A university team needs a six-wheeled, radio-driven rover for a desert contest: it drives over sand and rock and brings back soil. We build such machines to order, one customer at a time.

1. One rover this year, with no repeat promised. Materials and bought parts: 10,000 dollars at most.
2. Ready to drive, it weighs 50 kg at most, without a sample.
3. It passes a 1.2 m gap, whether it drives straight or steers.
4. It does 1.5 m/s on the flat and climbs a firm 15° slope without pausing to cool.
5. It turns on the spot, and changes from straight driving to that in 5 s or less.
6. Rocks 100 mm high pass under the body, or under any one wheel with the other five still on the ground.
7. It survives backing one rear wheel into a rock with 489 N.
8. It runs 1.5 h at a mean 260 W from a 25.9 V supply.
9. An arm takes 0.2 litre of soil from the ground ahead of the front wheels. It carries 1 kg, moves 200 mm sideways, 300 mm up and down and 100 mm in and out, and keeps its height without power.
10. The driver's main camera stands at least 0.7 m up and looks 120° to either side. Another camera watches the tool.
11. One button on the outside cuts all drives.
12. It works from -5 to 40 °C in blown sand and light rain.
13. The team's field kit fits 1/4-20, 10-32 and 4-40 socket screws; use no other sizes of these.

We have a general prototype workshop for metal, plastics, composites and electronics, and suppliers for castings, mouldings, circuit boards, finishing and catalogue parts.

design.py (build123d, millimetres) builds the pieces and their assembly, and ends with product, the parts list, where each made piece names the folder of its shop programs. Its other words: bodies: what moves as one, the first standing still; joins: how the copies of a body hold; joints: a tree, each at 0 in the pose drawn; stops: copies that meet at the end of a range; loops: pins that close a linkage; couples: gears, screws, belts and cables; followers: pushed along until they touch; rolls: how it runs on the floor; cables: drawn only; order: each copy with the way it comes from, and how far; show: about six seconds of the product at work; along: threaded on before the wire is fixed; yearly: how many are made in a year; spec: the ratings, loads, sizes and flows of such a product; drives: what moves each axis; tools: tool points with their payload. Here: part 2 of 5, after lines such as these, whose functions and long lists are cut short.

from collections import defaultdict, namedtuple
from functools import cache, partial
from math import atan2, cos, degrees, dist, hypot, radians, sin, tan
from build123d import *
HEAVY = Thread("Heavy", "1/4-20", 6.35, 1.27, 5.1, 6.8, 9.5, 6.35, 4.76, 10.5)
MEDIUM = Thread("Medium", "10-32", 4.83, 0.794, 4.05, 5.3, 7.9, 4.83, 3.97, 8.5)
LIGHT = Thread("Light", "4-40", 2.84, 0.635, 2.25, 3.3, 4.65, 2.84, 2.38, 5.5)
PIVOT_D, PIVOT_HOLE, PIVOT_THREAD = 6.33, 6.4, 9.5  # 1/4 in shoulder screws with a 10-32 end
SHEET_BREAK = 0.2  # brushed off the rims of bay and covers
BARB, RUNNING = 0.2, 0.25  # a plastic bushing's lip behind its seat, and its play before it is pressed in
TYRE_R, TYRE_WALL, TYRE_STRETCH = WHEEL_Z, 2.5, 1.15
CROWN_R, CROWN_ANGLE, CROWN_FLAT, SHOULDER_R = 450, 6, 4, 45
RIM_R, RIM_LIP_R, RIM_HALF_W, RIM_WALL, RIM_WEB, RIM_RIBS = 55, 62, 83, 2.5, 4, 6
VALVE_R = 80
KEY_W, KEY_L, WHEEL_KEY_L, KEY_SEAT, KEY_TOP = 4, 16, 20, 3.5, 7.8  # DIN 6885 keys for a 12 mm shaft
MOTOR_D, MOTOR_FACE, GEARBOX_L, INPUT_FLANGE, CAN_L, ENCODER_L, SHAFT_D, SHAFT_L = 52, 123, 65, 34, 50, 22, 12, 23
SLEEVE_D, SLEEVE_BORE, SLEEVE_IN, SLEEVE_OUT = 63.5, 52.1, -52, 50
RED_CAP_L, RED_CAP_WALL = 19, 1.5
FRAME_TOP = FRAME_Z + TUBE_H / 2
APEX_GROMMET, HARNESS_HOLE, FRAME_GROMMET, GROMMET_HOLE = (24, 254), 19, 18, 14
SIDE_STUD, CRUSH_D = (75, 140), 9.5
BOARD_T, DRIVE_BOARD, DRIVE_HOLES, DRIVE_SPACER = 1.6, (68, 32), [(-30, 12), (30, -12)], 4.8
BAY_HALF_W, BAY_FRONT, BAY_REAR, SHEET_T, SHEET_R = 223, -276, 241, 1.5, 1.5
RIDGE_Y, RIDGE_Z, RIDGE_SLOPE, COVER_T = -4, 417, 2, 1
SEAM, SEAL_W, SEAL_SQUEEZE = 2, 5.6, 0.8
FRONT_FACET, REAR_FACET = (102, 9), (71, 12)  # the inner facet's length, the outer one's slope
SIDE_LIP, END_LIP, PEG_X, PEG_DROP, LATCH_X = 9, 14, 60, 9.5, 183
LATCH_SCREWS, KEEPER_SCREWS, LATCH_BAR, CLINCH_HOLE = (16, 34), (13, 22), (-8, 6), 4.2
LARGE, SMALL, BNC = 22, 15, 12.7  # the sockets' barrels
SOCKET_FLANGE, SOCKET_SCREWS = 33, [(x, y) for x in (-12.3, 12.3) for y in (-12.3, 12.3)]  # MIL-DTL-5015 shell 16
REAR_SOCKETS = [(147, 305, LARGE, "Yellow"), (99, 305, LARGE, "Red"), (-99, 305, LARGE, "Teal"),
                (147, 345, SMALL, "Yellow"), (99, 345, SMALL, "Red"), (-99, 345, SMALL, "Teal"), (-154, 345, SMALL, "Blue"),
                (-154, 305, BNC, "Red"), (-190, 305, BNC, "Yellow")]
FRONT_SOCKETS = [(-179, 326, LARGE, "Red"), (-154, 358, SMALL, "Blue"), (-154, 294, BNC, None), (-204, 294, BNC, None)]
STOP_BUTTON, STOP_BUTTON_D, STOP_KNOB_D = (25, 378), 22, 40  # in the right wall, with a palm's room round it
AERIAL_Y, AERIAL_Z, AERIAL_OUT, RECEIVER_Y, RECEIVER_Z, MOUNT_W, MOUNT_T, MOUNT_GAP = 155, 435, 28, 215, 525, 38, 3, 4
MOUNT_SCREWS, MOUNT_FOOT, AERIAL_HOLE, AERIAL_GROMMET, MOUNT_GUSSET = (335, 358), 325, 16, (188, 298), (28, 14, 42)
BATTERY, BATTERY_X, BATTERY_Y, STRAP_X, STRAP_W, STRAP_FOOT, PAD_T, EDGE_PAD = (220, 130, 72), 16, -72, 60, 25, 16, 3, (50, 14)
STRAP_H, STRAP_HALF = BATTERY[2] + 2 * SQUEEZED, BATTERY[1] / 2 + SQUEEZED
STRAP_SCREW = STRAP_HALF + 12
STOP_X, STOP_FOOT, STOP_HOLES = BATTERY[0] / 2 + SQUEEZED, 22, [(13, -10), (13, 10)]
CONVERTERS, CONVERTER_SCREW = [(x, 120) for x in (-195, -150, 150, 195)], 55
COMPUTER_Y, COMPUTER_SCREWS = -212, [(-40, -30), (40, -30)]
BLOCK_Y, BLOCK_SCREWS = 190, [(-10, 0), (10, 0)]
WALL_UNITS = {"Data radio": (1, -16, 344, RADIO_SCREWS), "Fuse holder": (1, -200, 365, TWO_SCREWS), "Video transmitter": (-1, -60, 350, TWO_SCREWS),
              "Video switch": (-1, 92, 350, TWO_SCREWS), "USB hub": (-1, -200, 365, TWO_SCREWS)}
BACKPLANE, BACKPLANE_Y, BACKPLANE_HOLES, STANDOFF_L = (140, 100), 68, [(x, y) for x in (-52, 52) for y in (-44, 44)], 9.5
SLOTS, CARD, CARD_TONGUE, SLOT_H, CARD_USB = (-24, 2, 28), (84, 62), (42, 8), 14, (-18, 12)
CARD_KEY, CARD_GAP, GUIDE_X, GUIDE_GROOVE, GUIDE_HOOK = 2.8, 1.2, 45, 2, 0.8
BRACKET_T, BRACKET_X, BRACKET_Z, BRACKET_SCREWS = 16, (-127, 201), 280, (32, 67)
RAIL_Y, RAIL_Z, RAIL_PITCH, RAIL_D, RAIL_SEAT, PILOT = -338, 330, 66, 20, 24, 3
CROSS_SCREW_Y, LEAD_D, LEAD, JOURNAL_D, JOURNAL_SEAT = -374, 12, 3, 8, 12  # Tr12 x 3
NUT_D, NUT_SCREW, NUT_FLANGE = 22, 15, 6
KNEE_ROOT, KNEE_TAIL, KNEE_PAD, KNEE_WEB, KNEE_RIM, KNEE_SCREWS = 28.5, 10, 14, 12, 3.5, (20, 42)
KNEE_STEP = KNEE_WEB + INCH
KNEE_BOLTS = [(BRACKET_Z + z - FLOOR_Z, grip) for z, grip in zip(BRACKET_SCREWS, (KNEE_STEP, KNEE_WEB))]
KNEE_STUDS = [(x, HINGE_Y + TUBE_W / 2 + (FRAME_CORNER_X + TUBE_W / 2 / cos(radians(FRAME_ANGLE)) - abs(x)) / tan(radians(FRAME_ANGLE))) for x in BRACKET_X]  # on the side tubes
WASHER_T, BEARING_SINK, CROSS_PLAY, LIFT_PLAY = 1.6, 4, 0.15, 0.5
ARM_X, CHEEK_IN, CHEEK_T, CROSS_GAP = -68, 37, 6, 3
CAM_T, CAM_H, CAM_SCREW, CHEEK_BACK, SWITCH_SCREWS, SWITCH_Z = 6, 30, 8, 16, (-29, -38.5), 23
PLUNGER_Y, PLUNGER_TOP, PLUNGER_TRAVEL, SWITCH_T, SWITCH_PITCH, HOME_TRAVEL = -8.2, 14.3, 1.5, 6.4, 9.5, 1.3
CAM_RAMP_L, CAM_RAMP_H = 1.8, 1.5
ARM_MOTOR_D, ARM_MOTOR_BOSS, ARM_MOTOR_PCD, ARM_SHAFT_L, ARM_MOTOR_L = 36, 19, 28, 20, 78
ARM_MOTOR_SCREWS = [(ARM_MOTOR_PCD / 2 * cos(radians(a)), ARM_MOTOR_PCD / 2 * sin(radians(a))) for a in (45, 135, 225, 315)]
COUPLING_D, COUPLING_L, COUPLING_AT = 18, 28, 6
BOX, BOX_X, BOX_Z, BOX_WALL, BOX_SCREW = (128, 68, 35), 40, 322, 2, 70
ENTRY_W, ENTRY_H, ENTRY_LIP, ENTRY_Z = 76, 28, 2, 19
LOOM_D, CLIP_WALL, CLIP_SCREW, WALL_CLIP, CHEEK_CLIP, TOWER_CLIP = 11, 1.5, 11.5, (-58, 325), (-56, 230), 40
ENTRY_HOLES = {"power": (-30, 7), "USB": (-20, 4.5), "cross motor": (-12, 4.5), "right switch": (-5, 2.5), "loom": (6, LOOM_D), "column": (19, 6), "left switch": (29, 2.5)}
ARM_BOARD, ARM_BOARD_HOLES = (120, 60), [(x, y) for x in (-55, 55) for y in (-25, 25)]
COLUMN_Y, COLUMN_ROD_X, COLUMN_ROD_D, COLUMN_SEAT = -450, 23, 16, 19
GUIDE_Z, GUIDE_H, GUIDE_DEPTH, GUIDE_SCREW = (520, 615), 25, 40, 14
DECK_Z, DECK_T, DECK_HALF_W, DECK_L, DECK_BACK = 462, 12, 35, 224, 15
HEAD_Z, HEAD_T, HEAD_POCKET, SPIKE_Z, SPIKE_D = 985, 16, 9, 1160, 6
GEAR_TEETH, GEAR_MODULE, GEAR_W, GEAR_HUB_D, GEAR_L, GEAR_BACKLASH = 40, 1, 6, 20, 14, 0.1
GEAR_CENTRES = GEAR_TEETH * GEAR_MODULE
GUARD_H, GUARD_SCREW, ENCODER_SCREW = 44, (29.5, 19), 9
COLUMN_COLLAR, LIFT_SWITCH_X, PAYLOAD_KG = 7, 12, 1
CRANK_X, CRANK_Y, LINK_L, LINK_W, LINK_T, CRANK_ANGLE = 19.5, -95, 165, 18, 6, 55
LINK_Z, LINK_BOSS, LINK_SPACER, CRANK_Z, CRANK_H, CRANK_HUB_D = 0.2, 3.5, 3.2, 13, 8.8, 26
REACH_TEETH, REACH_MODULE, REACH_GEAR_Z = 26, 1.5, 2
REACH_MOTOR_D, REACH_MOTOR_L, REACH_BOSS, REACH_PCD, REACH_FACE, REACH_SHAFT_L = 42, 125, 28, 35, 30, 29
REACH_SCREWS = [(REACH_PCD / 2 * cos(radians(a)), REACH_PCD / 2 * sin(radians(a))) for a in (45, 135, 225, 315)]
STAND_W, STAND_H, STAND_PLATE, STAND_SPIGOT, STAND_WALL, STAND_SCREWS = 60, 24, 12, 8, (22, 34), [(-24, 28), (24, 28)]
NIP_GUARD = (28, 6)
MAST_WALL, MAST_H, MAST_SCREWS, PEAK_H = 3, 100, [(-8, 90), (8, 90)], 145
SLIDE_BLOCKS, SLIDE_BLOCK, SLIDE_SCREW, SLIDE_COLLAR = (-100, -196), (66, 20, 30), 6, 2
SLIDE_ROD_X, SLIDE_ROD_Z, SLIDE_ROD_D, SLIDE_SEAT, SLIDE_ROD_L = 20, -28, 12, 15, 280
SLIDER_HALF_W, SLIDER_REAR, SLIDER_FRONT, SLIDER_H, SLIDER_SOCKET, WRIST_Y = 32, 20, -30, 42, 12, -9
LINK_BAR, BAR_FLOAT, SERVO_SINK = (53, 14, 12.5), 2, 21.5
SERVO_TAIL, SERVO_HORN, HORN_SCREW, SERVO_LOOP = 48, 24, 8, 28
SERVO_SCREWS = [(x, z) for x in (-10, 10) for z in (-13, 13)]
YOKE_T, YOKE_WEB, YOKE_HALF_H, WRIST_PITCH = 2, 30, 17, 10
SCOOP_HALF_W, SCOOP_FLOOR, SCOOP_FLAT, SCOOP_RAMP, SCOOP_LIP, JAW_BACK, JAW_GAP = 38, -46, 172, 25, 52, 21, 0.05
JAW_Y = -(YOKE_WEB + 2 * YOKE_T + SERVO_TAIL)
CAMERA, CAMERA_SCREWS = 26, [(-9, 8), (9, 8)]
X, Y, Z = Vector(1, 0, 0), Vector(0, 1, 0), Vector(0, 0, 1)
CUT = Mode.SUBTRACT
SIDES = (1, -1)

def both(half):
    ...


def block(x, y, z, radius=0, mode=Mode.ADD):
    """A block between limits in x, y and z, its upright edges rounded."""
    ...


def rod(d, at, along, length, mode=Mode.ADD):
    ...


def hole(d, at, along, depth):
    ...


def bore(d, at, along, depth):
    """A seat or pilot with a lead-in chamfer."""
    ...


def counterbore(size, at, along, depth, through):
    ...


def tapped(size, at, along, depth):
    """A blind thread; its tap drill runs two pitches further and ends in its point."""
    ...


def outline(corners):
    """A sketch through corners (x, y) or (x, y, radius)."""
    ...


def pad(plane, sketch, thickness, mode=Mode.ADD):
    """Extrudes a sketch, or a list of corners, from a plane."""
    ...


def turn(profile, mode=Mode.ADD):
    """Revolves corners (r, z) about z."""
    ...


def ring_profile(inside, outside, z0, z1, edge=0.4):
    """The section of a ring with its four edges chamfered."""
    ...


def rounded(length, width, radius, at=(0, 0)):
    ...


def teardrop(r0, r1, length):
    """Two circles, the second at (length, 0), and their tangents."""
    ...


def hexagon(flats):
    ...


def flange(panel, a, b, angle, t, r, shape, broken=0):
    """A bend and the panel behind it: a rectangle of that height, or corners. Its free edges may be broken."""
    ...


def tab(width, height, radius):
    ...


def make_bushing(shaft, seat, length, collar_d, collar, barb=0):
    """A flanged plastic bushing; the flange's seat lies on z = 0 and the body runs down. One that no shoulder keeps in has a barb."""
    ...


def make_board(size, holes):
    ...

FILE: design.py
def tyre_section(out):
    """Crown, shoulders, side walls and seat in (r, z), set off outward."""
    a, seat, bead = radians(CROWN_ANGLE), RIM_R - TYRE_STRETCH - out, RIM_HALF_W + out
    end = Vector(TYRE_R - CROWN_R + (CROWN_R + out) * cos(a), (CROWN_R + out) * sin(a))
    start = end + Vector(-sin(a), cos(a)) * CROWN_FLAT
    wall = start + Vector(-cos(a), 1 - sin(a)) * (SHOULDER_R + out)
    with BuildSketch() as section:
        with BuildLine():
            ThreePointArc((end.X, -end.Y), (TYRE_R + out, 0), end)
            for s in SIDES:
                Line((end.X, s * end.Y), (start.X, s * start.Y))
                TangentArc((start.X, s * start.Y), (wall.X, s * wall.Y), tangent=(-sin(a), s * cos(a)))
                TangentArc((wall.X, s * wall.Y), (RIM_LIP_R, s * bead), tangent=(-1, 0))
                Line((RIM_LIP_R, s * bead), (seat, s * bead))
            Line((seat, bead), (seat, -bead))
        make_face()
    return section.sketch


def make_tyre():
    with BuildPart() as tyre:
        revolve(Plane.XZ * tyre_section(0), Axis.Z)
        revolve(Plane.XZ * tyre_section(-TYRE_WALL), Axis.Z, mode=CUT)
        rod(21, (0, VALVE_R, RIM_HALF_W - 12), Z, 15.5)  # the valve sits in a pocket of the outer wall
        hole(16, (0, VALVE_R, RIM_HALF_W - 9), Z, 25)
        rod(7, (0, VALVE_R, RIM_HALF_W - 9), Z, 11)
        hole(2, (0, VALVE_R, RIM_HALF_W - 12), Z, 14)
    return tyre.part


def make_red_cap():
    with BuildPart() as cap:
        r, w = SLEEVE_D / 2, RED_CAP_WALL
        turn([(0, -w), (r + w, -w, 2), (r + w, RED_CAP_L), (r - 0.7, RED_CAP_L), (r - 0.7, 0), (0, 0)])
    return cap.part


# ---------------------------------------------------------------- electronics bay

def roof(s):
    """Crease and end (y, z) of the walls' upper edge; s = -1 is the front half."""
    run, slope = REAR_FACET if s > 0 else FRONT_FACET
    y, z = RIDGE_Y + s * run, RIDGE_Z - run * tan(radians(RIDGE_SLOPE))
    end = BAY_REAR if s > 0 else BAY_FRONT
    return (y, z), (end, z - abs(end - y) * tan(radians(slope)))


def wall_hole(d, s, y, z):
    hole(d, (s * BAY_HALF_W, y, z - FRAME_TOP), -X * s, SHEET_T)


def end_hole(d, s, x, z):
    hole(d, (x, BAY_REAR if s > 0 else BAY_FRONT, z - FRAME_TOP), -Y * s, SHEET_T)


AERIAL_MOUNTS = [(1, AERIAL_Y), (-1, AERIAL_Y), (-1, RECEIVER_Y)]


def make_bay(broken=SHEET_BREAK):
    """A tray with four folded walls; the origin lies on its underside."""
    # A bead of polyurethane sealant shuts each corner from inside; it isn't drawn
    with BuildPart() as bay:
        fold = SHEET_T + SHEET_R
        w, front, rear, foot, lap = BAY_HALF_W - fold, BAY_FRONT + fold, BAY_REAR - fold, FRAME_TOP + fold, SHEET_R - 0.2
        block(both(w), (front, rear), (0, SHEET_T))
        edge = [(rear + lap, roof(1)[1][1]), roof(1)[0], (RIDGE_Y, RIDGE_Z), roof(-1)[0], (front - lap, roof(-1)[1][1])]
        side = [(rear, foot), (rear + lap, foot + 2), *edge, (front - lap, foot + 2), (front, foot)]
        flange(Plane.XY, (w, front), (w, rear), 90, SHEET_T, SHEET_R, [(rear - y, z - foot) for y, z in side], broken)
        flange(Plane.XY, (-w, rear), (-w, front), 90, SHEET_T, SHEET_R, [(y - front, z - foot) for y, z in side], broken)
        for s, y in ((1, rear), (-1, front)):
            h = roof(s)[1][1] - foot
            flange(Plane.XY, (s * w, y), (-s * w, y), 90, SHEET_T, SHEET_R, [(0, 0), (2 * w, 0), (2 * w + lap, 2), (2 * w + lap, h), (-lap, h), (-lap, 2)], broken)
        floor_holes = [(HEAVY, x, y) for x, y in KNEE_STUDS] + [(HEAVY, x, SIDE_STUD[1]) for x in both(SIDE_STUD[0])]
        floor_holes += [(MEDIUM, BATTERY_X + s * STRAP_X, BATTERY_Y + y) for s in SIDES for y in both(STRAP_SCREW)]
        floor_holes += [(MEDIUM, BATTERY_X + s * (STOP_X + x), BATTERY_Y + y) for s in SIDES for x, y in STOP_HOLES]
        floor_holes += [(MEDIUM, x, BAY_FRONT + SHEET_T + y) for x in BRACKET_X for y in KNEE_SCREWS]
        floor_holes += [(LIGHT, x, y + v) for x, y in CONVERTERS for v in both(CONVERTER_SCREW)]
        floor_holes += [(LIGHT, x, COMPUTER_Y + y) for x, y in COMPUTER_SCREWS] + [(LIGHT, x, BACKPLANE_Y + y) for x, y in BACKPLANE_HOLES]
        floor_holes += [(LIGHT, x, BLOCK_Y + y) for x, y in BLOCK_SCREWS]
        for size, x, y in floor_holes:
            hole(size.clear, (x, y, 0), Z, SHEET_T)
        for s, sockets in ((1, REAR_SOCKETS), (-1, FRONT_SOCKETS)):
            for x, z, d, _ in sockets:
                end_hole(d + 0.3, s, x, z)
                for u, v in SOCKET_SCREWS if d == LARGE else ():
                    end_hole(LIGHT.clear, s, x + u, z + v)
            for x in both(PEG_X):
                end_hole(MEDIUM.clear, s, x, roof(s)[1][1] - PEG_DROP)
            wall_hole(FRAME_GROMMET, s, *AERIAL_GROMMET)
        wall_hole(STOP_BUTTON_D + 0.3, -1, *STOP_BUTTON)  # IEC 60947 22 mm
        end_hole(LIGHT.clear, -1, *WALL_CLIP)
        for x in BRACKET_X:
            for z in BRACKET_SCREWS:
                end_hole(HEAVY.clear, -1, x, BRACKET_Z + z)
        for x, z in [*ARM_BOARD_HOLES, (-BOX_SCREW, 0), (BOX_SCREW, 0)]:
            end_hole(LIGHT.clear, -1, BOX_X + x, BOX_Z + z)
        for s, y in AERIAL_MOUNTS:
            for z in MOUNT_SCREWS:
                wall_hole(MEDIUM.clear, s, y, z)
        for s, y, z, screws in WALL_UNITS.values():
            for u, v in screws:
                wall_hole(LIGHT.clear, s, y + u, z + v)
    return bay.part


def cover_plane(s):
    """A cover's underside at the ridge, y running away from the seam."""
    a = radians(RIDGE_SLOPE)
    return Plane(origin=(0, RIDGE_Y, RIDGE_Z), x_dir=X * s, z_dir=(0, s * sin(a), cos(a)))


def make_cover(s, screws, d, broken):
    """Two facets with lips; the end lip hooks over two screw heads."""
    with BuildPart() as cover:
        slope, w = (REAR_FACET if s > 0 else FRONT_FACET)[1], BAY_HALF_W
        crease, end = roof(s)
        run = SHEET_R * tan(radians(slope - RIDGE_SLOPE) / 2)
        inner, outer = dist((RIDGE_Y, RIDGE_Z), crease) - run, dist(crease, end) - run
        block(both(w), (SEAM / 2, inner), (0, COVER_T))
        facet = flange(Plane.XY, (w, inner), (-w, inner), RIDGE_SLOPE - slope, COVER_T, SHEET_R, outer)
        for panel, x0, y0, y1 in ((Plane.XY, -w, SEAM / 2, inner - COVER_T), (facet, 0, COVER_T, outer)):
            lip = tab(y1 - y0, SIDE_LIP, 2)
            flange(panel, (x0 + 2 * w, y0), (x0 + 2 * w, y1), -90, COVER_T, SHEET_R, lip, broken)
            flange(panel, (x0, y1), (x0, y0), -90, COVER_T, SHEET_R, lip, broken)
        flange(facet, (2 * w, outer), (0, outer), slope - 90, COVER_T, SHEET_R, tab(2 * w, END_LIP + 2, 2), broken)
        for x in both(PEG_X):
            peg = cover_plane(s).to_local_coords(Vector(x, end[0], end[1] - PEG_DROP))
            hole(MEDIUM.head_d + 0.8, peg, (0, cos(radians(RIDGE_SLOPE)), sin(radians(RIDGE_SLOPE))), 6)
        for x in both(LATCH_X):
            for y in screws:
                hole(d, (x, y, 0), Z, COVER_T)
    return cover.part


def make_front_cover(broken=SHEET_BREAK):
    return make_cover(-1, LATCH_SCREWS, CLINCH_HOLE, broken)


def make_rear_cover(broken=SHEET_BREAK):
    return make_cover(1, KEEPER_SCREWS, LIGHT.clear, broken)


def make_seam_seal():
    """A rubber T on the rear cover's edge. Its cap sheds water, and the latches draw the front cover against its web."""
    with BuildPart() as seal:
        edge, web, w, cap = SEAM / 2, -SEAM / 2 - SEAL_SQUEEZE, SEAL_W / 2, COVER_T + 1
        pad(Plane.YZ.offset(-BAY_HALF_W), [(edge, 0), (edge, COVER_T), (w, COVER_T), (w, cap, 0.8), (-w, cap, 0.8), (-w, COVER_T), (web, COVER_T), (web, 0)], 2 * BAY_HALF_W)
    return seal.part


def make_latch():
    """A draw latch, shut; its wire loop reaches over the seam at y = 0."""
    with BuildPart() as latch:
        block(both(6), (8, 40), (0, 5), 1)
        pad(Plane.YZ.offset(-7), [(12, 4), (42, 4), (48, 7), (48, 8.5), (36, 9.5, 8), (12, 9.5, 3)], 14)
        y, z = LATCH_BAR
        for x in both(8):
            rod(2.4, (x, y, z), Y, 26 - y)
        for at in (y, 26):
            rod(2.5, (-9.5, at, z), X, 19)
        for y in LATCH_SCREWS:
            counterbore(LIGHT, (0, y, 10), -Z, 7, 10)
    return latch.part


def make_latch_keeper():
    with BuildPart() as keeper:
        bar = cover_plane(1).to_local_coords(cover_plane(-1).from_local_coords((0, LATCH_BAR[0], COVER_T + LATCH_BAR[1]))) - Z * COVER_T
        block(both(6), (3, 27), (0, 4), 1)
        pad(Plane.YZ.offset(-5), [(3.5, 3), (bar.Y - 1.25, 3), (bar.Y - 1.25, 9), (3.5, 9, 2)], 10)
        for y in KEEPER_SCREWS:
            hole(LIGHT.d, (0, y, 0), Z, 4)
    return keeper.part


def make_mount(top):
    """An angle on the bay's side wall: z points away from the wall, y up from the floor."""
    with BuildPart() as mount:
        w, edge = MOUNT_W / 2, top - 2 * MOUNT_T
        pad(Plane.XY, [(-w + 8, MOUNT_FOOT, 4), (w - 8, MOUNT_FOOT, 4), (w, MOUNT_SCREWS[1] + 15), (w, edge), (-w, edge), (-w, MOUNT_SCREWS[1] + 15)], MOUNT_T)
        shelf = flange(Plane.XY, (w, edge), (-w, edge), 90, MOUNT_T, MOUNT_T, tab(MOUNT_W, AERIAL_OUT + 12, 6))
        wide, narrow, length = MOUNT_GUSSET
        flange(Plane.XY, (w, edge - length), (w, edge - 2 * MOUNT_T), 90, MOUNT_T, MOUNT_T, [(0, 0), (length - 2 * MOUNT_T, 0), (length - 2 * MOUNT_T, narrow, 3), (0, wide, 3)])
        hole(AERIAL_HOLE + 0.3, shelf.from_local_coords((w, AERIAL_OUT - 2 * MOUNT_T)), shelf.z_dir, MOUNT_T)
        for y in MOUNT_SCREWS:
            hole(MEDIUM.clear, (0, y, 0), Z, MOUNT_T)
    return mount.part


def make_aerial_mount():
    return make_mount(AERIAL_Z)


def make_receiver_mount():
    return make_mount(RECEIVER_Z)


def stud(profile):
    """An aerial's body on z = 0 with its 16 mm panel thread below."""
    turn([(0, -12), (AERIAL_HOLE / 2, -12), (AERIAL_HOLE / 2, 0), *profile])


def make_whip_base():
    with BuildPart() as base:
        stud([(12, 0), (12, 8), (9, 10), (9, 70), (10, 70), (10, 82, 1.5), (6.5, 84), (6.5, 125), (4.5, 128), (4.5, 165), (0, 165)])
    return base.part


def make_whip():
    with BuildPart() as whip:
        coils = [p for z in (70, 350) for p in ((1.5, z - 6), (6, z), (6, z + 45), (1.5, z + 51))]
        turn([(0, 0), (1.5, 0), *coils, (1.5, 585), (2.5, 586), (2.5, 592), (0, 593)])
    return whip.part


def make_rod_aerial():
    with BuildPart() as aerial:
        stud([(13, 0), (13, 75), (11, 77), (11, 400), (12, 400), (12, 415, 4), (0, 415)])
        for z in (20, 60):  # the screws of its ferrule
            rod(5, (0, 12, z), Y, 2.5)
    return aerial.part


def make_satellite_receiver():
    with BuildPart() as receiver:
        stud([(30, 0, 2), (30, 15, 7), (0, 19)])
    return receiver.part


def make_socket(d):
    """A panel socket: z points out of the wall."""
    with BuildPart() as socket:
        rod(d, (0, 0, -14), Z, 30)
        pad(Plane.XY, {LARGE: rounded(SOCKET_FLANGE, SOCKET_FLANGE, 3), SMALL: rounded(d + 7, d + 7, 3), BNC: hexagon(16)}[d], 2)
        hole(d - 4, (0, 0, 6), Z, 10)
        for x, y in SOCKET_SCREWS if d == LARGE else ():
            hole(LIGHT.clear, (x, y, 0), Z, 2)
    return socket.part


def make_plug(d):
    with BuildPart() as plug:
        r = d / 2
        turn([(r, 6), (r + 2, 6), (r + 2.5, 7), (r + 2.5, 19), (r + 1, 20), (r - 1, 20), (r - 1, 38), (0, 38), (0, 16), (r, 16)])
        with Locations((0, 0, 15.5)), PolarLocations(r + 2.5, 12):  # the coupling ring's ribs
            Box(1.2, 1.6, 7, mode=CUT)
    return plug.part


def make_boot(d):
    with BuildPart() as boot:
        r = d / 2
        neck = d / 4 - 0.5
        turn([(r - 1.6, 24), (r + 0.8, 24), (r + 0.8, 40, 2), (neck + 1, 44), (neck, 44), (neck, 38), (r - 1.6, 38)])
    return boot.part


def make_stop_switch():
    """The contacts lie behind the wall, the threaded neck passes it, and the knob screws onto the plunger."""
    with BuildPart() as switch:
        turn([(0, -40), (22, -40, 3), (22, -SHEET_T), (STOP_BUTTON_D / 2, -SHEET_T), (STOP_BUTTON_D / 2, 14), (10, 15), (10, 22), (4, 22), (4, 31), (0, 31)])
    return switch.part


def make_stop_knob():
    with BuildPart() as knob:
        turn([(4, 22), (STOP_KNOB_D / 2, 22), (STOP_KNOB_D / 2, 33, 5), (0, 36), (0, 32), (4, 32)])
    return knob.part


def make_battery():
    with BuildPart() as battery:
        block(both(BATTERY[0] / 2), both(BATTERY[1] / 2), (0, BATTERY[2]), 5)
        block((BATTERY[0] / 2, BATTERY[0] / 2 + 16), both(11), (39, 50), 1)  # its keyed plug, mated
    return battery.part


def hat(width, height, length, foot, t):
    """A hat section along x that stands on z = 0; width and height are inside sizes."""
    top, a, w = Plane.XY.offset(height), length / 2, width / 2 - t
    pad(top, rounded(length, 2 * w, 0), t)
    for s in SIDES:
        wall = flange(top, (s * a, s * w), (-s * a, s * w), -90, t, t, height - 3 * t)
        flange(wall, (length, height - 3 * t), (0, height - 3 * t), 90, t, t, tab(length, foot, 3))


def make_battery_strap():
    with BuildPart() as strap:
        hat(2 * STRAP_HALF, STRAP_H, STRAP_W, STRAP_FOOT, SHEET_T)
        for y in both(STRAP_SCREW):
            hole(MEDIUM.clear, (0, y, 0), Z, SHEET_T)
    return strap.part


def make_battery_stop():
    """An angle against the battery's end, which is x = 0."""
    with BuildPart() as stop:
        fold, w = SHEET_T + SHEET_R, 28
        pad(Plane.XY, [(fold, -w), (STOP_FOOT, -w, 3), (STOP_FOOT, w, 3), (fold, w)], SHEET_T)
        flange(Plane.XY, (fold, w), (fold, -w), 90, SHEET_T, SHEET_R, tab(2 * w, 16, 3))
        for x, y in STOP_HOLES:
            hole(MEDIUM.clear, (x, y, 0), Z, SHEET_T)
    return stop.part


def make_foam(length, width):
    with BuildPart() as cushion:
        block(both(length / 2), both(width / 2), (0, PAD_T), 2)
    return cushion.part


def make_strap_pad():
    return make_foam(STRAP_W, BATTERY[1] - 10)


def make_edge_pad():
    return make_foam(*EDGE_PAD)


def make_battery_mat():
    return make_foam(BATTERY[0] - 4, BATTERY[1] - 4)


def make_unit(size, screws, fins=0):
    """A cased electronic unit with tapped holes in its underside."""
    with BuildPart() as unit:
        block(both(size[0] / 2), both(size[1] / 2), (0, size[2]), 3)
        for k in range(fins):
            x = size[0] * ((k + 1) / (fins + 1) - 0.5)
            block((x - 1.5, x + 1.5), both(size[1] / 2), (size[2] - 3, size[2]), mode=CUT)
        for x, y in screws:
            hole(LIGHT.d, (x, y, 0), Z, 7)
    return unit.part


def make_backplane():
    return make_board(BACKPLANE, BACKPLANE_HOLES + [(x, y) for x in both(GUIDE_X) for y in SLOTS])


def make_card():
    """The card's tongue points to -y from y = 0. It lacks the first contact, where the slot has a key, so it goes in one way round only."""
    with BuildPart() as card:
        w, tongue = CARD[0] / 2, CARD_TONGUE[0] / 2
        pad(Plane.XY, [(CARD_KEY - tongue, -CARD_TONGUE[1]), (tongue, -CARD_TONGUE[1]), (tongue, 0, 1), (w, 0, 2), (w, CARD[1]), (-w, CARD[1]), (-w, 0, 2), (CARD_KEY - tongue, 0, 1)], BOARD_T)
    return card.part


def make_controller_card():
    return make_card()


def make_steering_card():
    return make_card()


def make_card_slot():
    with BuildPart() as slot:
        block(both(CARD_TONGUE[0] / 2 + 3), both(4.6), (0, SLOT_H))
        end = CARD_TONGUE[0] / 2 + 0.1
        block((CARD_KEY - end, end), both(BOARD_T / 2 - 0.01), (SLOT_H - CARD_TONGUE[1] + CARD_GAP, SLOT_H), mode=CUT)
    return slot.part


def make_card_guide():
    """Stands on its screw; the card lies toward -x. A finger pushes the sprung hook off the card's upper edge."""
    with BuildPart() as guide:
        edge, top = CARD[0] / 2 + 0.1 - GUIDE_X, SLOT_H + CARD_GAP + CARD[1]
        block((edge - GUIDE_GROOVE, 4), both(4), (0, top - 22))
        block((edge - GUIDE_GROOVE, edge), both(BOARD_T / 2 + 0.1), (SLOT_H, top), mode=CUT)
        pad(Plane.XZ.offset(-3), [(edge, top - 22), (edge + 1.6, top - 22), (edge + 1.6, top + 6), (edge, top + 6), (edge - GUIDE_HOOK, top + 1), (edge - GUIDE_HOOK, top + 0.1), (edge, top + 0.1)], 6)
        hole(LIGHT.d, (0, 0, 0), Z, 8)
    return guide.part


# ---------------------------------------------------------------- arm: cross slide

RAIL_L = BRACKET_X[1] - BRACKET_X[0] - BRACKET_T + 2 * PILOT
COUPLING_SCREWS = (4.5, COUPLING_L - 6)
RAILS = [(RAIL_Y - BAY_FRONT, RAIL_Z - BRACKET_Z + z) for z in both(RAIL_PITCH / 2)]
CROSS_AXIS = (CROSS_SCREW_Y - BAY_FRONT, RAIL_Z - BRACKET_Z)


def bracket_body(s):
    """The origin lies on the bay's wall, at the lower edge; s is the side on which the carriage runs."""
    half = BRACKET_T / 2
    pad(Plane.YZ.offset(-half), [(0, 0), (0, 82), (-10, 82, 8), (-40, 100, 6), (-76, 100, 12), (-120, 66, 16), (-120, 34, 16), (-76, 0, 12)], BRACKET_T)
    pad(Plane.YZ.offset(-half), [(-21, 31, 5.5), (-21, 74, 5.5), (-42, 84, 5.5), (-52, 68, 5.5), (-76, 68, 5.5), (-76, 32, 5.5)], BRACKET_T, CUT)
    for y, z in RAILS:
        bore(RAIL_D + 0.05, (s * half, y, z), -X * s, PILOT)
        counterbore(HEAVY, (-s * half, y, z), X * s, 6.5, BRACKET_T)
    for z in BRACKET_SCREWS:
        tapped(HEAVY, (0, 0, z), -Y, 14)
    for y in SWITCH_SCREWS:
        tapped(LIGHT, (s * half, y, SWITCH_Z), -X * s, 8)


def make_motor_bracket():
    with BuildPart() as bracket:
        bracket_body(1)
        bore(ARM_MOTOR_BOSS + 0.05, (-BRACKET_T / 2, *CROSS_AXIS), X, BRACKET_T)
        for y, z in ARM_MOTOR_SCREWS:
            counterbore(LIGHT, (BRACKET_T / 2, CROSS_AXIS[0] + y, CROSS_AXIS[1] + z), -X, 8, BRACKET_T)
        hole(6, (COUPLING_AT + COUPLING_SCREWS[0] - BRACKET_T / 2, *CROSS_AXIS), -Y, 30)  # the key reaches the coupling's set screw
    return bracket.part


def make_bearing_bracket():
    with BuildPart() as bracket:
        bracket_body(-1)
        hole(JOURNAL_SEAT, (-BRACKET_T / 2, *CROSS_AXIS), X, BRACKET_T)
        hole(17, (-BRACKET_T / 2, *CROSS_AXIS), X, BEARING_SINK)  # the bushing's flange and the thrust washers lie clear of the carriage
    return bracket.part


def knee(stud_y):
    """Carries an arm bracket's moment back to a side tube of the frame, on which a wing nut holds its tail"""
    tail = stud_y - BAY_FRONT - SHEET_T
    with BuildPart() as part:
        side, ramp = Plane.YZ.offset(-BRACKET_T / 2), tail - KNEE_PAD - 4
        pad(side, [(0, 3), (3, 0), (tail + KNEE_PAD, 0), (tail + KNEE_PAD, KNEE_TAIL, 2), (ramp, KNEE_TAIL, 7), (ramp - 6, 19, 5),
                   (KNEE_STEP, KNEE_ROOT, 4.5), (KNEE_STEP, 46, 3), (KNEE_WEB, 62, 7), (KNEE_WEB, 84, 2), (0, 84)], BRACKET_T)
        start, end = KNEE_SCREWS[1] + 8, ramp - 10
        pad(side, [(start, KNEE_RIM, 4.5), (end, KNEE_RIM, 4.5), (end, 19 - KNEE_RIM, 4.5), (start, KNEE_ROOT - KNEE_RIM - 2, 4.5)], BRACKET_T - KNEE_RIM, CUT)
        for z, grip in KNEE_BOLTS:
            hole(HEAVY.clear, (0, 0, z), Y, grip)
        hole(HEAVY.clear, (0, tail, 0), Z, KNEE_TAIL)
        for y in KNEE_SCREWS:
            tapped(MEDIUM, (0, y, 0), Z, 9.5)
    return part.part


def make_long_knee():
    return knee(KNEE_STUDS[0][1])


def make_knee():
    return knee(KNEE_STUDS[1][1])


def make_carriage_cheek():
    """The origin lies midway between the rails."""
    with BuildPart() as cheek:
        y, top = COLUMN_Y - RAIL_Y, GUIDE_Z[1] + GUIDE_H - RAIL_Z
        front, foot, side = y - GUIDE_DEPTH / 2, GUIDE_Z[0] - RAIL_Z, Plane.YZ.offset(-CHEEK_T / 2)
        pad(side, [(CHEEK_BACK, -50, 12), (CHEEK_BACK, 120, 30), (-84, top, 8), (front, top, 3), (front, foot, 3), (-56, 146, 20), (-56, -50, 12)], CHEEK_T)
        for centre in (-36, -6):
            pad(side, rounded(16, 62, 8, (centre, 84)), CHEEK_T, CUT)
        hole(20, (-CHEEK_T / 2, -24, 138), X, CHEEK_T)
        hole(LIGHT.d, (-CHEEK_T / 2, *CHEEK_CLIP), X, CHEEK_T)
        pad(side, [(-40, 166, 8), (-92, 276, 8), (-118, 276, 8), (-118, 222, 8), (-92, 222, 8), (-70, 178, 8)], CHEEK_T, CUT)
        for z in both(RAIL_PITCH / 2):
            for s in SIDES:
                bore(RAIL_SEAT, (-s * CHEEK_T / 2, 0, z), X * s, CHEEK_T)
        hole(NUT_D + 0.1, (-CHEEK_T / 2, CROSS_SCREW_Y - RAIL_Y, 0), X, CHEEK_T)
        for s in SIDES:
            hole(MEDIUM.d, (-CHEEK_T / 2, CROSS_SCREW_Y - RAIL_Y, s * NUT_SCREW), X, CHEEK_T)
            tapped(LIGHT, (0, CHEEK_BACK, s * CAM_SCREW), -Y, 8)
            for z in GUIDE_Z:
                hole(MEDIUM.clear, (-CHEEK_T / 2, y + s * GUIDE_SCREW, z + GUIDE_H / 2 - RAIL_Z), X, CHEEK_T)
    return cheek.part


def make_cross_cam():
    """Ties the cheeks and trips the end switches with its lower corners, whose flats pass over the plungers without bottoming them."""
    with BuildPart() as cam:
        w, h = CHEEK_IN + CHEEK_T, CAM_H / 2
        flat = BRACKET_Z + SWITCH_Z + PLUNGER_TOP - HOME_TRAVEL - RAIL_Z
        corner = [(w - 24, -h + 10, 7), (w - 16, flat, 3), (w - CAM_RAMP_L, flat), (w, flat + CAM_RAMP_H), (w, h, 2)]
        pad(Plane.XY, corner + [(-x, *rest) for x, *rest in reversed(corner)], CAM_T)
        for x in both(CHEEK_IN + CHEEK_T / 2):
            for y in both(CAM_SCREW):
                hole(LIGHT.clear, (x, y, 0), Z, CAM_T)
    return cam.part


def make_end_switch():
    with BuildPart() as switch:
        block(both(SWITCH_T / 2), (-10.5, 9.5), (-3, 7))
        block(both(1.05), (PLUNGER_Y - 1.3, PLUNGER_Y + 1.3), (4 - PLUNGER_TRAVEL, 7), mode=CUT)
        for y in both(SWITCH_PITCH / 2):
            hole(3, (-SWITCH_T / 2, y, 0), X, SWITCH_T)
    return switch.part


def make_switch_plunger():
    with BuildPart() as plunger:
        block(both(1), (PLUNGER_Y - 1.25, PLUNGER_Y + 1.25), (4, PLUNGER_TOP))
    return plunger.part


def make_rail_bushing():
    return make_bushing(RAIL_D, RAIL_SEAT, CHEEK_T, 28, 8, BARB)


def make_journal_bushing():
    return make_bushing(JOURNAL_D, JOURNAL_SEAT, DECK_T, 16, 2)


def make_gear_motor(d, length, boss, shaft, screws):
    """The face lies on z = 0, the shaft points up."""
    with BuildPart() as motor:
        r, way = d / 2, shaft / 2 + 0.02
        turn([(0, -length), (r - 2, -length, 1), (r - 2, 12 - length), (r - 0.2, 12 - length), (r - 0.2, -0.4 * length - 1), (r - 1, -0.4 * length), (r, 1 - 0.4 * length),
              (r, 0), (boss / 2, 0), (boss / 2, 2), (way, 2), (way, -14), (0, -14)])
        for x, y in screws:
            hole(LIGHT.d, (x, y, 0), -Z, 7)
    return motor.part


def make_arm_motor():
    return make_gear_motor(ARM_MOTOR_D, ARM_MOTOR_L, ARM_MOTOR_BOSS, JOURNAL_D, ARM_MOTOR_SCREWS)


def make_reach_motor():
    return make_gear_motor(REACH_MOTOR_D, REACH_MOTOR_L, REACH_BOSS, SHAFT_D, REACH_SCREWS)


FLAT = JOURNAL_D / 2 - 1


def flat(z0, z1):
    """A flat toward +x on an 8 mm shaft, for a set screw."""
    block((FLAT, JOURNAL_D), both(JOURNAL_D), (z0, z1), mode=CUT)


def make_arm_motor_shaft():
    with BuildPart() as shaft:
        rod(JOURNAL_D - 0.02, (0, 0, -14), Z, 14 + ARM_SHAFT_L)
        flat(ARM_SHAFT_L - 15, ARM_SHAFT_L)
    return shaft.part


THRUST_STACK = 2 + 2 * WASHER_T  # a bushing's flange, a lined thrust washer and a steel washer that turns with the screw
CROSS_SCREW_END = BRACKET_X[1] - BRACKET_X[0] + BEARING_SINK - THRUST_STACK - CROSS_PLAY  # its shoulder, from the motor's face
CROSS_WASHER = BRACKET_X[1] - BRACKET_X[0] + BRACKET_T
RING_T, RING_GROOVE = 0.8, 7.6  # DIN 471 ring for an 8 mm shaft
RING_AT = CROSS_WASHER + 2 * WASHER_T + CROSS_PLAY


def make_coupling():
    with BuildPart() as coupling:
        turn(ring_profile(JOURNAL_D, COUPLING_D, 0, COUPLING_L))
        for z in COUPLING_SCREWS:
            hole(MEDIUM.d, (0, 0, z), X, COUPLING_D)
    return coupling.part


def make_cross_screw():
    # Both lead screws and their nuts are drawn without their helix
    with BuildPart() as screw:
        shoulder = COUPLING_AT + COUPLING_L
        r, groove = JOURNAL_D / 2 - 0.01, RING_AT + RING_T + 0.1
        turn([(0, ARM_SHAFT_L + 1), (r, ARM_SHAFT_L + 1), (r, RING_AT), (RING_GROOVE / 2, RING_AT), (RING_GROOVE / 2, groove), (r, groove), (r, groove + 1), (0, groove + 1)])
        rod(LEAD_D, (0, 0, shoulder), Z, CROSS_SCREW_END - shoulder)
        flat(ARM_SHAFT_L, shoulder - 1)
    return screw.part


def make_retaining_ring():
    with BuildPart() as ring:
        rod(JOURNAL_D + 3, (0, 0, 0), Z, RING_T)
        block((3, 7), both(3), (0, RING_T), 1)
        hole(RING_GROOVE, (0, 0, 0), Z, RING_T)
        block((0, 8), both(0.5), (0, RING_T), mode=CUT)
    return ring.part


def make_lead_nut():
    """The flange's seat lies on z = 0, with the spigot below it."""
    with BuildPart() as nut:
        pad(Plane.XY, rounded(2 * NUT_SCREW + 10, NUT_D + 1, 8), NUT_FLANGE)
        rod(NUT_D, (0, 0, 0), -Z, CHEEK_T)
        rod(18, (0, 0, NUT_FLANGE), Z, 10)
        hole(LEAD_D + 0.1, (0, 0, -CHEEK_T), Z, 30)
        for x in both(NUT_SCREW):
            hole(MEDIUM.clear, (x, 0, 0), Z, NUT_FLANGE)
    return nut.part


def make_arm_controller():
    return make_board(ARM_BOARD, ARM_BOARD_HOLES)


def make_controller_box():
    """Open toward the bay's wall, on z = 0, where it is bedded on sealant. All leads leave downward, through a notch that is open to the rim."""
    with BuildPart() as box:
        a, b, h = BOX[0] / 2, BOX[1] / 2, BOX[2]
        block(both(a), both(b), (0, h), 5)
        block(both(BOX_SCREW + 6), both(8), (0, 3), 5)
        block(both(a - BOX_WALL), both(b - BOX_WALL), (0, h - BOX_WALL), 3, CUT)
        for x in both(BOX_SCREW):
            hole(LIGHT.clear, (x, 0, 0), Z, 3)
        block(both(ENTRY_W / 2), (-b, BOX_WALL - b), (0, ENTRY_H), mode=CUT)
    return box.part


def make_cable_entry():
    """Fills the box's notch, and grips each lead. It is slit from its foot to each hole, so that the plugs needn't pass."""
    # The slits lie shut and aren't drawn
    with BuildPart() as entry:
        a, b = ENTRY_W / 2, BOX[1] / 2
        block(both(a + 0.2), (-b, BOX_WALL - b), (0, ENTRY_H + 0.2))
        block(both(a + ENTRY_LIP), (-b - ENTRY_LIP, -b), (0, ENTRY_H + ENTRY_LIP))
        block(both(a + ENTRY_LIP), (BOX_WALL - b, BOX_WALL + 1.5 - b), (0, ENTRY_H + ENTRY_LIP))
        for x, d in ENTRY_HOLES.values():
            hole(d, (x, -b - ENTRY_LIP, ENTRY_Z), Y, BOX_WALL + 2 * ENTRY_LIP)
    return entry.part


# ---------------------------------------------------------------- arm: column

COLUMN_ROD_L = HEAD_Z - DECK_Z + 2 * PILOT

def make_guide_block():
    with BuildPart() as guide:
        block(both(CHEEK_IN), both(GUIDE_DEPTH / 2), (0, GUIDE_H), 1)
        hole(NUT_D + 0.1, (0, 0, 0), Z, GUIDE_H)
        for s in SIDES:
            bore(COLUMN_SEAT, (s * COLUMN_ROD_X, 0, GUIDE_H), -Z, GUIDE_H)
            bore(COLUMN_SEAT, (s * COLUMN_ROD_X, 0, 0), Z, GUIDE_H)
            tapped(MEDIUM, (0, s * NUT_SCREW, GUIDE_H), -Z, 11.5)
            for y in both(GUIDE_SCREW):
                tapped(MEDIUM, (s * CHEEK_IN, y, GUIDE_H / 2), -X * s, 11.5)
    return guide.part


def make_column_bushing():
    return make_bushing(COLUMN_ROD_D, COLUMN_SEAT, GUIDE_H, 22, COLUMN_COLLAR, BARB)


def make_column_head():
    with BuildPart() as head:
        w, tail = DECK_HALF_W, GEAR_CENTRES + 25
        pad(Plane.XY, [(-w, -25, 10), (w, -25, 10), (w, 25, 5), (25, 31, 8), (25, tail, 24), (-25, tail, 24), (-25, 31, 8), (-w, 25, 5)], HEAD_T)
        bore(JOURNAL_SEAT, (0, 0, 0), Z, HEAD_T)
        hole(ARM_MOTOR_D + 0.6, (0, GEAR_CENTRES, 0), Z, HEAD_POCKET)
        hole(ARM_MOTOR_BOSS + 0.05, (0, GEAR_CENTRES, 0), Z, HEAD_T)
        for x, y in ARM_MOTOR_SCREWS:
            counterbore(LIGHT, (x, GEAR_CENTRES + y, HEAD_T), -Z, 3, HEAD_T - HEAD_POCKET)
        for s in SIDES:
            bore(COLUMN_ROD_D + 0.05, (s * COLUMN_ROD_X, 0, 0), Z, PILOT)
            counterbore(HEAVY, (s * COLUMN_ROD_X, 0, HEAD_T), -Z, 6.5, HEAD_T)
            tapped(LIGHT, (s * GUARD_SCREW[0], GUARD_SCREW[1], HEAD_T), -Z, 8)
    return head.part


GEAR_Z, GEAR_SET_Z = HEAD_T + 0.3, 10


def make_lift_screw():
    """The origin lies on the underside of the column's head."""
    with BuildPart() as screw:
        foot = DECK_Z - HEAD_Z
        rod(JOURNAL_D - 0.02, (0, 0, foot - DECK_T), Z, DECK_T - foot + GEAR_Z + GEAR_L)
        rod(LEAD_D, (0, 0, foot + THRUST_STACK + LIFT_PLAY), Z, -foot - 2 * THRUST_STACK - LIFT_PLAY)
        rod(SPIKE_D, (0, 0, 0), Z, SPIKE_Z - HEAD_Z)
        flat(GEAR_Z + GEAR_W, GEAR_Z + GEAR_L)
    return screw.part


def gear_outline(teeth, module, backlash):
    """Involute teeth of 20 degrees, the first on +x."""
    pitch_r, angle = teeth * module / 2, radians(20)
    base, root, tip = pitch_r * cos(angle), pitch_r - 1.25 * module, pitch_r + module

    def flank(r, k, s):
        roll = (max(r, base) ** 2 / base ** 2 - 1) ** 0.5
        half = radians(90 / teeth) - backlash / (4 * pitch_r) + tan(angle) - angle - roll + atan2(roll, 1)
        a = radians(360 * k / teeth) + s * half
        return r * cos(a), r * sin(a)

    with BuildSketch() as sketch:
        with BuildLine():
            for k in range(teeth):
                for s in SIDES:
                    ThreePointArc(*[flank(r, k, s) for r in (root, pitch_r, tip)])
                Line(flank(tip, k, -1), flank(tip, k, 1))
                Line(flank(root, k, 1), flank(root, (k + 1) % teeth, -1))
        make_face()
    return sketch.sketch


def make_lift_gear():
    with BuildPart() as gear:
        pad(Plane.XY, gear_outline(GEAR_TEETH, GEAR_MODULE, GEAR_BACKLASH), GEAR_W)
        rod(GEAR_HUB_D, (0, 0, GEAR_W), Z, GEAR_L - GEAR_W)
        hole(JOURNAL_D, (0, 0, 0), Z, GEAR_L)
        hole(MEDIUM.d, (0, 0, GEAR_SET_Z), X, GEAR_HUB_D)
    return gear.part


def make_gear_guard():
    with BuildPart() as guard:
        for wall, mode in ((0, Mode.ADD), (2, CUT)):
            skirt = rounded(49 - 2 * wall, GEAR_CENTRES + 49 - 2 * wall, 22 - wall, (0, GEAR_CENTRES / 2))
            pad(Plane.XY, skirt, 17, mode)
            loft([Plane.XY.offset(17) * outline(skirt), Plane.XY.offset(GUARD_H - wall) * outline(rounded(33 - 2 * wall, 33 - 3 * wall, 14 - wall))], ruled=True, mode=mode)
            if not wall:
                block(both(DECK_HALF_W), (GUARD_SCREW[1] - 5, GUARD_SCREW[1] + 5), (0, 3), 4)
        hole(SPIKE_D + 2, (0, 0, 0), Z, GUARD_H)
        for s in SIDES:
            hole(LIGHT.clear, (s * GUARD_SCREW[0], GUARD_SCREW[1], 0), Z, 3)
            hole(LIGHT.clear, (s * ENCODER_SCREW, 0, GUARD_H), -Z, 2)
    return guard.part


def make_lift_encoder():
    with BuildPart() as encoder:
        turn([(SPIKE_D / 2 + 0.03, 0), (15, 0), (15, 22, 5), (SPIKE_D / 2 + 0.03, 22)])
        for x in both(ENCODER_SCREW):
            hole(LIGHT.d, (x, 0, 0), Z, 6)
    return encoder.part


# ---------------------------------------------------------------- arm: boom and diamond

LIFT_SWITCH = Plane(origin=(LIFT_SWITCH_X, DECK_BACK + SWITCH_T / 2, COLUMN_COLLAR + HOME_TRAVEL - PLUNGER_TOP), x_dir=Y, z_dir=Z)  # the lower guide block presses it
REACH_SWITCH = Plane(origin=(0, PLUNGER_TOP - HOME_TRAVEL - DECK_L, -DECK_T - SWITCH_T / 2), x_dir=-Z, z_dir=-Y)  # the slider presses it
SWITCH_HOLES, SWITCH_THREAD = [(-SWITCH_T / 2, y, 0) for y in both(SWITCH_PITCH / 2)], 8


def make_boom_deck():
    """The origin lies on the upper face, under the lift screw."""
    with BuildPart() as deck:
        block(both(DECK_HALF_W), (-DECK_L, DECK_BACK), (-DECK_T, 0), 5)
        for y0, y1 in ((-58, -16), (-184, -130)):
            block(both(24), (y0, y1), (-DECK_T, 0), 8, CUT)
        bore(JOURNAL_SEAT, (0, 0, 0), -Z, DECK_T)
        bore(JOURNAL_SEAT, (-CRANK_X, CRANK_Y, 0), -Z, DECK_T)
        for s in SIDES:
            bore(COLUMN_ROD_D + 0.05, (s * COLUMN_ROD_X, 0, 0), -Z, PILOT)
            hole(HEAVY.clear, (s * COLUMN_ROD_X, 0, 0), -Z, DECK_T)
            for y in SLIDE_BLOCKS:
                counterbore(MEDIUM, (s * SLIDE_SCREW, y, 0), -Z, 5.5, DECK_T)
        for x, y in STAND_SCREWS:
            hole(MEDIUM.clear, (x, CRANK_Y + y, 0), -Z, DECK_T)
        for switch in (LIFT_SWITCH, REACH_SWITCH):
            for at in SWITCH_HOLES:
                tapped(LIGHT, switch.from_local_coords(at), -switch.x_dir, SWITCH_THREAD)
    return deck.part


def make_slide_block():
    with BuildPart() as slide:
        w, depth, h = SLIDE_BLOCK
        pad(Plane.XZ.offset(-depth / 2), [(-w / 2, 0), (-w / 2, -h, 12), (w / 2, -h, 12), (w / 2, 0)], depth)
        for s in SIDES:
            bore(SLIDE_SEAT, (s * SLIDE_ROD_X, -depth / 2, SLIDE_ROD_Z + DECK_T), Y, depth)
            tapped(MEDIUM, (s * SLIDE_SCREW, 0, 0), -Z, 11)
    return slide.part


def make_slide_bushing():
    return make_bushing(SLIDE_ROD_D, SLIDE_SEAT, SLIDE_BLOCK[1], 19, SLIDE_COLLAR, BARB)


def make_motor_stand():
    """Holds the reach motor over the left crank and the idle shaft of the right one; the origin lies between them, on the deck."""
    with BuildPart() as stand:
        w, top = STAND_W / 2, STAND_H + STAND_PLATE
        across, spigot = (-CRANK_X - 12.5, CRANK_X + w), w - MAST_WALL - 0.2
        block(across, STAND_WALL, (0, STAND_H))
        block(both(NIP_GUARD[0] / 2), (-w, NIP_GUARD[1] - w), (0, STAND_H))  # keeps fingers out of the gears' mesh
        block(across, (-w, STAND_WALL[1]), (STAND_H, top))
        block((CRANK_X - spigot, CRANK_X + spigot), both(spigot), (top, top + STAND_SPIGOT), 3)
        hole(REACH_MOTOR_D + 0.6, (CRANK_X, 0, REACH_FACE), Z, STAND_W)
        hole(REACH_BOSS + 0.05, (CRANK_X, 0, STAND_H), Z, STAND_PLATE)
        hole(JOURNAL_SEAT, (-CRANK_X, 0, STAND_H), Z, STAND_PLATE)
        for x, y in REACH_SCREWS:
            hole(LIGHT.clear, (CRANK_X + x, y, STAND_H), Z, STAND_PLATE)
        for x, y in STAND_SCREWS:
            tapped(MEDIUM, (x, y, 0), Z, 15)
        for s in SIDES:
            hole(LIGHT.d, (CRANK_X, s * spigot, top + STAND_SPIGOT / 2), -Y * s, 6.5)
    return stand.part


def make_motor_tower():
    with BuildPart() as tower:
        w = STAND_W / 2
        block(both(w), both(w), (0, MAST_H))
        block(both(w - MAST_WALL), both(w - MAST_WALL), (0, MAST_H), mode=CUT)
        hole(LIGHT.clear, (0, -w, STAND_SPIGOT / 2), Y, STAND_W)
        for z in (34, 74):
            hole(18, (0, -w, z), Y, MAST_WALL)
        for x, z in MAST_SCREWS:
            hole(LIGHT.d, (x, w, z), -Y, MAST_WALL)
        hole(LIGHT.d, (w - 10, w, TOWER_CLIP), -Y, MAST_WALL)
    return tower.part


PEAK_CAMERA = -44


def make_camera_peak():
    """A sun shade on the motor tower, with the boom camera under it."""
    with BuildPart() as peak:
        back, edge = Plane(origin=(0, STAND_W / 2 + YOKE_T, 0), x_dir=X, z_dir=-Y), PEAK_H - YOKE_T
        pad(back, [(-16, MAST_SCREWS[0][1] - 7, 3), (16, MAST_SCREWS[0][1] - 7, 3), (16, edge), (-16, edge)], YOKE_T)
        flange(back, (16, edge), (-16, edge), 90, YOKE_T, YOKE_T, tab(32, 100, 6))
        for x, z in MAST_SCREWS:
            hole(LIGHT.clear, (x, STAND_W / 2, z), Y, YOKE_T)
        for x, y in CAMERA_SCREWS:
            hole(LIGHT.clear, (x, PEAK_CAMERA + y, PEAK_H), Z, YOKE_T)
    return peak.part


def link_bar():
    pad(Plane.XY, rounded(LINK_L + LINK_W, LINK_W, LINK_W / 2, (LINK_L / 2, 0)), LINK_T)


def make_front_link():
    """The origin lies in the elbow."""
    with BuildPart() as link:
        link_bar()
        rod(LINK_W, (0, 0, LINK_T), Z, LINK_BOSS)
        hole(MEDIUM.d, (0, 0, 0), Z, LINK_T + LINK_BOSS)
        hole(PIVOT_HOLE, (LINK_L, 0, 0), Z, LINK_T)
    return link.part


def keyed_bore(length, angle=0):
    hole(SHAFT_D, (0, 0, 0), Z, length)
    pad(Plane.XY.rotated((0, 0, angle)), rounded(KEY_TOP, KEY_W, 0, (KEY_TOP / 2, 0)), length, CUT)


def make_reach_crank():
    with BuildPart() as crank:
        pad(Plane.XY, teardrop(CRANK_HUB_D / 2, LINK_W / 2, LINK_L), LINK_T)
        rod(CRANK_HUB_D, (0, 0, LINK_T), Z, CRANK_H - LINK_T)
        keyed_bore(CRANK_H)
        hole(MEDIUM.d, (0, 0, CRANK_H / 2), -Y, CRANK_HUB_D)
        hole(PIVOT_HOLE, (LINK_L, 0, 0), Z, LINK_T)
    return crank.part


QUARTER_PITCH = 90 / REACH_TEETH


def make_reach_gear():
    """Two of these make the cranks swing alike, so that the slide takes no side thrust. The keyway lies a quarter pitch off a tooth."""
    with BuildPart() as gear:
        pad(Plane.XY, gear_outline(REACH_TEETH, REACH_MODULE, GEAR_BACKLASH), CRANK_Z - REACH_GEAR_Z)
        keyed_bore(CRANK_Z, -QUARTER_PITCH)
    return gear.part


CRANK_KEY = Plane(origin=(KEY_SEAT, 0, CRANK_Z), x_dir=Z, z_dir=X)


def make_reach_motor_shaft():
    """This shaft and the idle shaft have their origins on the deck."""
    with BuildPart() as shaft:
        rod(SHAFT_D - 0.02, (0, 0, REACH_FACE + 14), -Z, REACH_SHAFT_L + 14)
        pad(CRANK_KEY, rounded(KEY_L, KEY_W, KEY_W / 2), KEY_W, CUT)
    return shaft.part


def make_idle_shaft():
    with BuildPart() as shaft:
        a, b, low, high, top = JOURNAL_D / 2 - 0.01, SHAFT_D / 2 - 0.01, REACH_GEAR_Z + 0.1, CRANK_Z + CRANK_H, STAND_H + STAND_PLATE
        turn([(0, 0.5 - DECK_T), (a - 0.5, 0.5 - DECK_T), (a, 1 - DECK_T), (a, low), (b - 0.5, low), (b, low + 0.5), (b, high - 0.5), (b - 0.5, high), (a, high), (a, top - 0.5), (a - 0.5, top), (0, top)])
        pad(CRANK_KEY, rounded(KEY_L, KEY_W, KEY_W / 2), KEY_W, CUT)
    return shaft.part


WRIST_CAMERA = (-SLIDER_HALF_W, -6, -26)


def make_slider():
    """The origin lies on the upper face, over the groove of the link bar."""
    with BuildPart() as slider:
        groove, floor = LINK_BAR[1] / 2 + 0.05, -LINK_BAR[2]
        block(both(SLIDER_HALF_W), (SLIDER_FRONT, SLIDER_REAR), (-SLIDER_H, 0), 3)
        block(both(SLIDER_HALF_W), both(groove), (floor, 0), mode=CUT)
        block(both(SLIDER_HALF_W), (SLIDER_FRONT, -groove - 6), (floor, 0), mode=CUT)
        tapped(MEDIUM, (0, 0, floor), -Z, 11)
        for x in both(SLIDE_ROD_X):
            bore(SLIDE_ROD_D + 0.05, (x, SLIDER_REAR, SLIDE_ROD_Z), -Y, SLIDER_SOCKET)
            counterbore(MEDIUM, (x, SLIDER_FRONT, SLIDE_ROD_Z), Y, 24, SLIDER_REAR - SLIDER_FRONT)
        for x, y in SERVO_SCREWS:
            counterbore(LIGHT, (x, WRIST_Y + y, 0), -Z, SERVO_SINK, SLIDER_H)
        for z, y in CAMERA_SCREWS:
            tapped(LIGHT, (WRIST_CAMERA[0], WRIST_CAMERA[1] + y, WRIST_CAMERA[2] + z), X, 6.8)
    return slider.part


def make_link_bar():
    """Carries both front pivots of the diamond and floats across the slider, so that the links push alike whatever play the gears have."""
    with BuildPart() as bar:
        length, width, height = LINK_BAR
        block(both(length / 2), both(width / 2), (-height, 0), 2)
        pad(Plane.XY, rounded(PIVOT_D + 2 * BAR_FLOAT, PIVOT_HOLE + 0.2, 2.7), -height, CUT)
        for x in both(CRANK_X):
            hole(MEDIUM.d, (x, 0, 0), -Z, height)
    return bar.part


# ---------------------------------------------------------------- arm: wrist and scoop; their axes are x, and -y points ahead

def make_servo_case():
    with BuildPart() as case:
        pad(Plane.YZ.offset(-20.5), [(-13, -20, 8), (SERVO_TAIL, -20, 2), (SERVO_TAIL, 20, 2), (-13, 20, 8)], 41)
        hole(8.05, (-21, 0, 0), X, 42)
        for x, z in SERVO_SCREWS:
            hole(LIGHT.d, (x, SERVO_TAIL, z), -Y, 7)
    return case.part


def make_servo_horns():
    with BuildPart() as horns:
        rod(8, (-SERVO_HORN, 0, 0), X, 2 * SERVO_HORN)
        for s in SIDES:
            rod(24, (s * SERVO_HORN, 0, 0), -X * s, 3.4)
            for z in both(HORN_SCREW):
                hole(LIGHT.d, (s * SERVO_HORN, 0, z), -X * s, 3.4)
    return horns.part


def make_yoke():
    with BuildPart() as yoke:
        web, w, h = Plane(origin=(0, -YOKE_WEB - YOKE_T, 0), x_dir=X, z_dir=Y), SERVO_HORN - YOKE_T, YOKE_HALF_H
        pad(web, rounded(2 * w, 2 * h, 0), YOKE_T)
        for s in SIDES:
            flange(web, (s * w, -s * h), (s * w, s * h), 90, YOKE_T, YOKE_T, tab(2 * h, YOKE_WEB + 11, 13))
        for z in both(HORN_SCREW):
            hole(LIGHT.clear, (-SCOOP_HALF_W, 0, z), X, 2 * SCOOP_HALF_W)
        for x, z in SERVO_SCREWS:
            hole(LIGHT.clear, (x, -YOKE_WEB, z), -Y, YOKE_T)
    return yoke.part


def bent(centre, way, radius):
    """The point (y, z) on a bend whose sheet runs on at that slope; radii are positive on its upper side."""
    return Vector(centre) + Vector(sin(radians(way)), cos(radians(way))) * radius


RAMP_BEND = (-SCOOP_FLAT, SCOOP_FLOOR + 2 * YOKE_T)
RAMP_RUN = Vector(-cos(radians(SCOOP_RAMP)), sin(radians(SCOOP_RAMP))) * SCOOP_LIP
LIP = bent(RAMP_BEND, SCOOP_RAMP, -YOKE_T) + RAMP_RUN  # the ramp's upper edge, level with the rims of the sides
JAW_BEND = Vector(-YOKE_WEB - 3 * YOKE_T, JAW_BACK)
JAW_CHORD = LIP + Vector(-JAW_Y, JAW_GAP) - JAW_BEND
JAW_L = (JAW_CHORD.length ** 2 - YOKE_T ** 2) ** 0.5
JAW_SLOPE = degrees(atan2(-JAW_CHORD.Y, -JAW_CHORD.X) + atan2(YOKE_T, JAW_L))  # shut, the jaw lies on the lip


def make_scoop():
    """Back, floor and ramp are one strip; a side is welded to each of its edges, tight against sand."""
    with BuildPart() as scoop:
        t, floor = YOKE_T, Plane.XY.offset(SCOOP_FLOOR)
        w, rear, front = SCOOP_HALF_W - t, -YOKE_WEB - 3 * t, -SCOOP_FLAT
        pad(floor, [(-w, front), (w, front), (w, rear), (-w, rear)], t)
        flange(floor, (-w, front), (w, front), SCOOP_RAMP, t, t, SCOOP_LIP)
        flange(floor, (w, rear), (-w, rear), 90, t, t, tab(2 * w, 20 - SCOOP_FLOOR - 2 * t, 12))
        for x, z in SERVO_SCREWS:
            hole(LIGHT.clear, (x, -YOKE_WEB - t, z), -Y, t)
    return scoop.part


def make_scoop_side():
    """It lies flat: x is the scoop's y, and y its z."""
    with BuildPart() as side:
        back, under = -YOKE_WEB - YOKE_T, bent(RAMP_BEND, SCOOP_RAMP, -2 * YOKE_T) + RAMP_RUN
        heel = -SCOOP_FLAT - 2 * YOKE_T * tan(radians(SCOOP_RAMP / 2))
        pad(Plane.XY, [(back, LIP.Y), (LIP.X, LIP.Y), (under.X, under.Y), (heel, SCOOP_FLOOR, 2 * YOKE_T), (back, SCOOP_FLOOR, 2 * YOKE_T)], YOKE_T)
    return side.part


def make_scoop_jaw():
    """Back and lid are one strip, with a cheek welded to each edge."""
    with BuildPart() as jaw:
        t, w, rim = YOKE_T, SCOOP_HALF_W - YOKE_T, LIP.Y + JAW_GAP
        back = Plane(origin=(0, -YOKE_WEB - t, 0), x_dir=X, z_dir=-Y)
        pad(back, [(-w, rim), (w, rim), (w, JAW_BACK), (-w, JAW_BACK)], t)
        flange(back, (w, JAW_BACK), (-w, JAW_BACK), 90 + JAW_SLOPE, t, t, JAW_L)
        for x, z in SERVO_SCREWS:
            hole(LIGHT.clear, (x, -YOKE_WEB - t, z), -Y, t)
    return jaw.part


def make_jaw_cheek():
    """It lies flat, like the scoop's side, on whose rim it shuts."""
    with BuildPart() as cheek:
        back, tip, a = -YOKE_WEB - YOKE_T, JAW_BEND + JAW_CHORD, radians(JAW_SLOPE)
        nose = tip + Vector(-sin(a), cos(a)) * YOKE_T
        pad(Plane.XY, [(tip.X, tip.Y), (back, tip.Y), (back, nose.Y + (back - nose.X) * tan(a), 2 * YOKE_T), (nose.X, nose.Y)], YOKE_T)
    return cheek.part
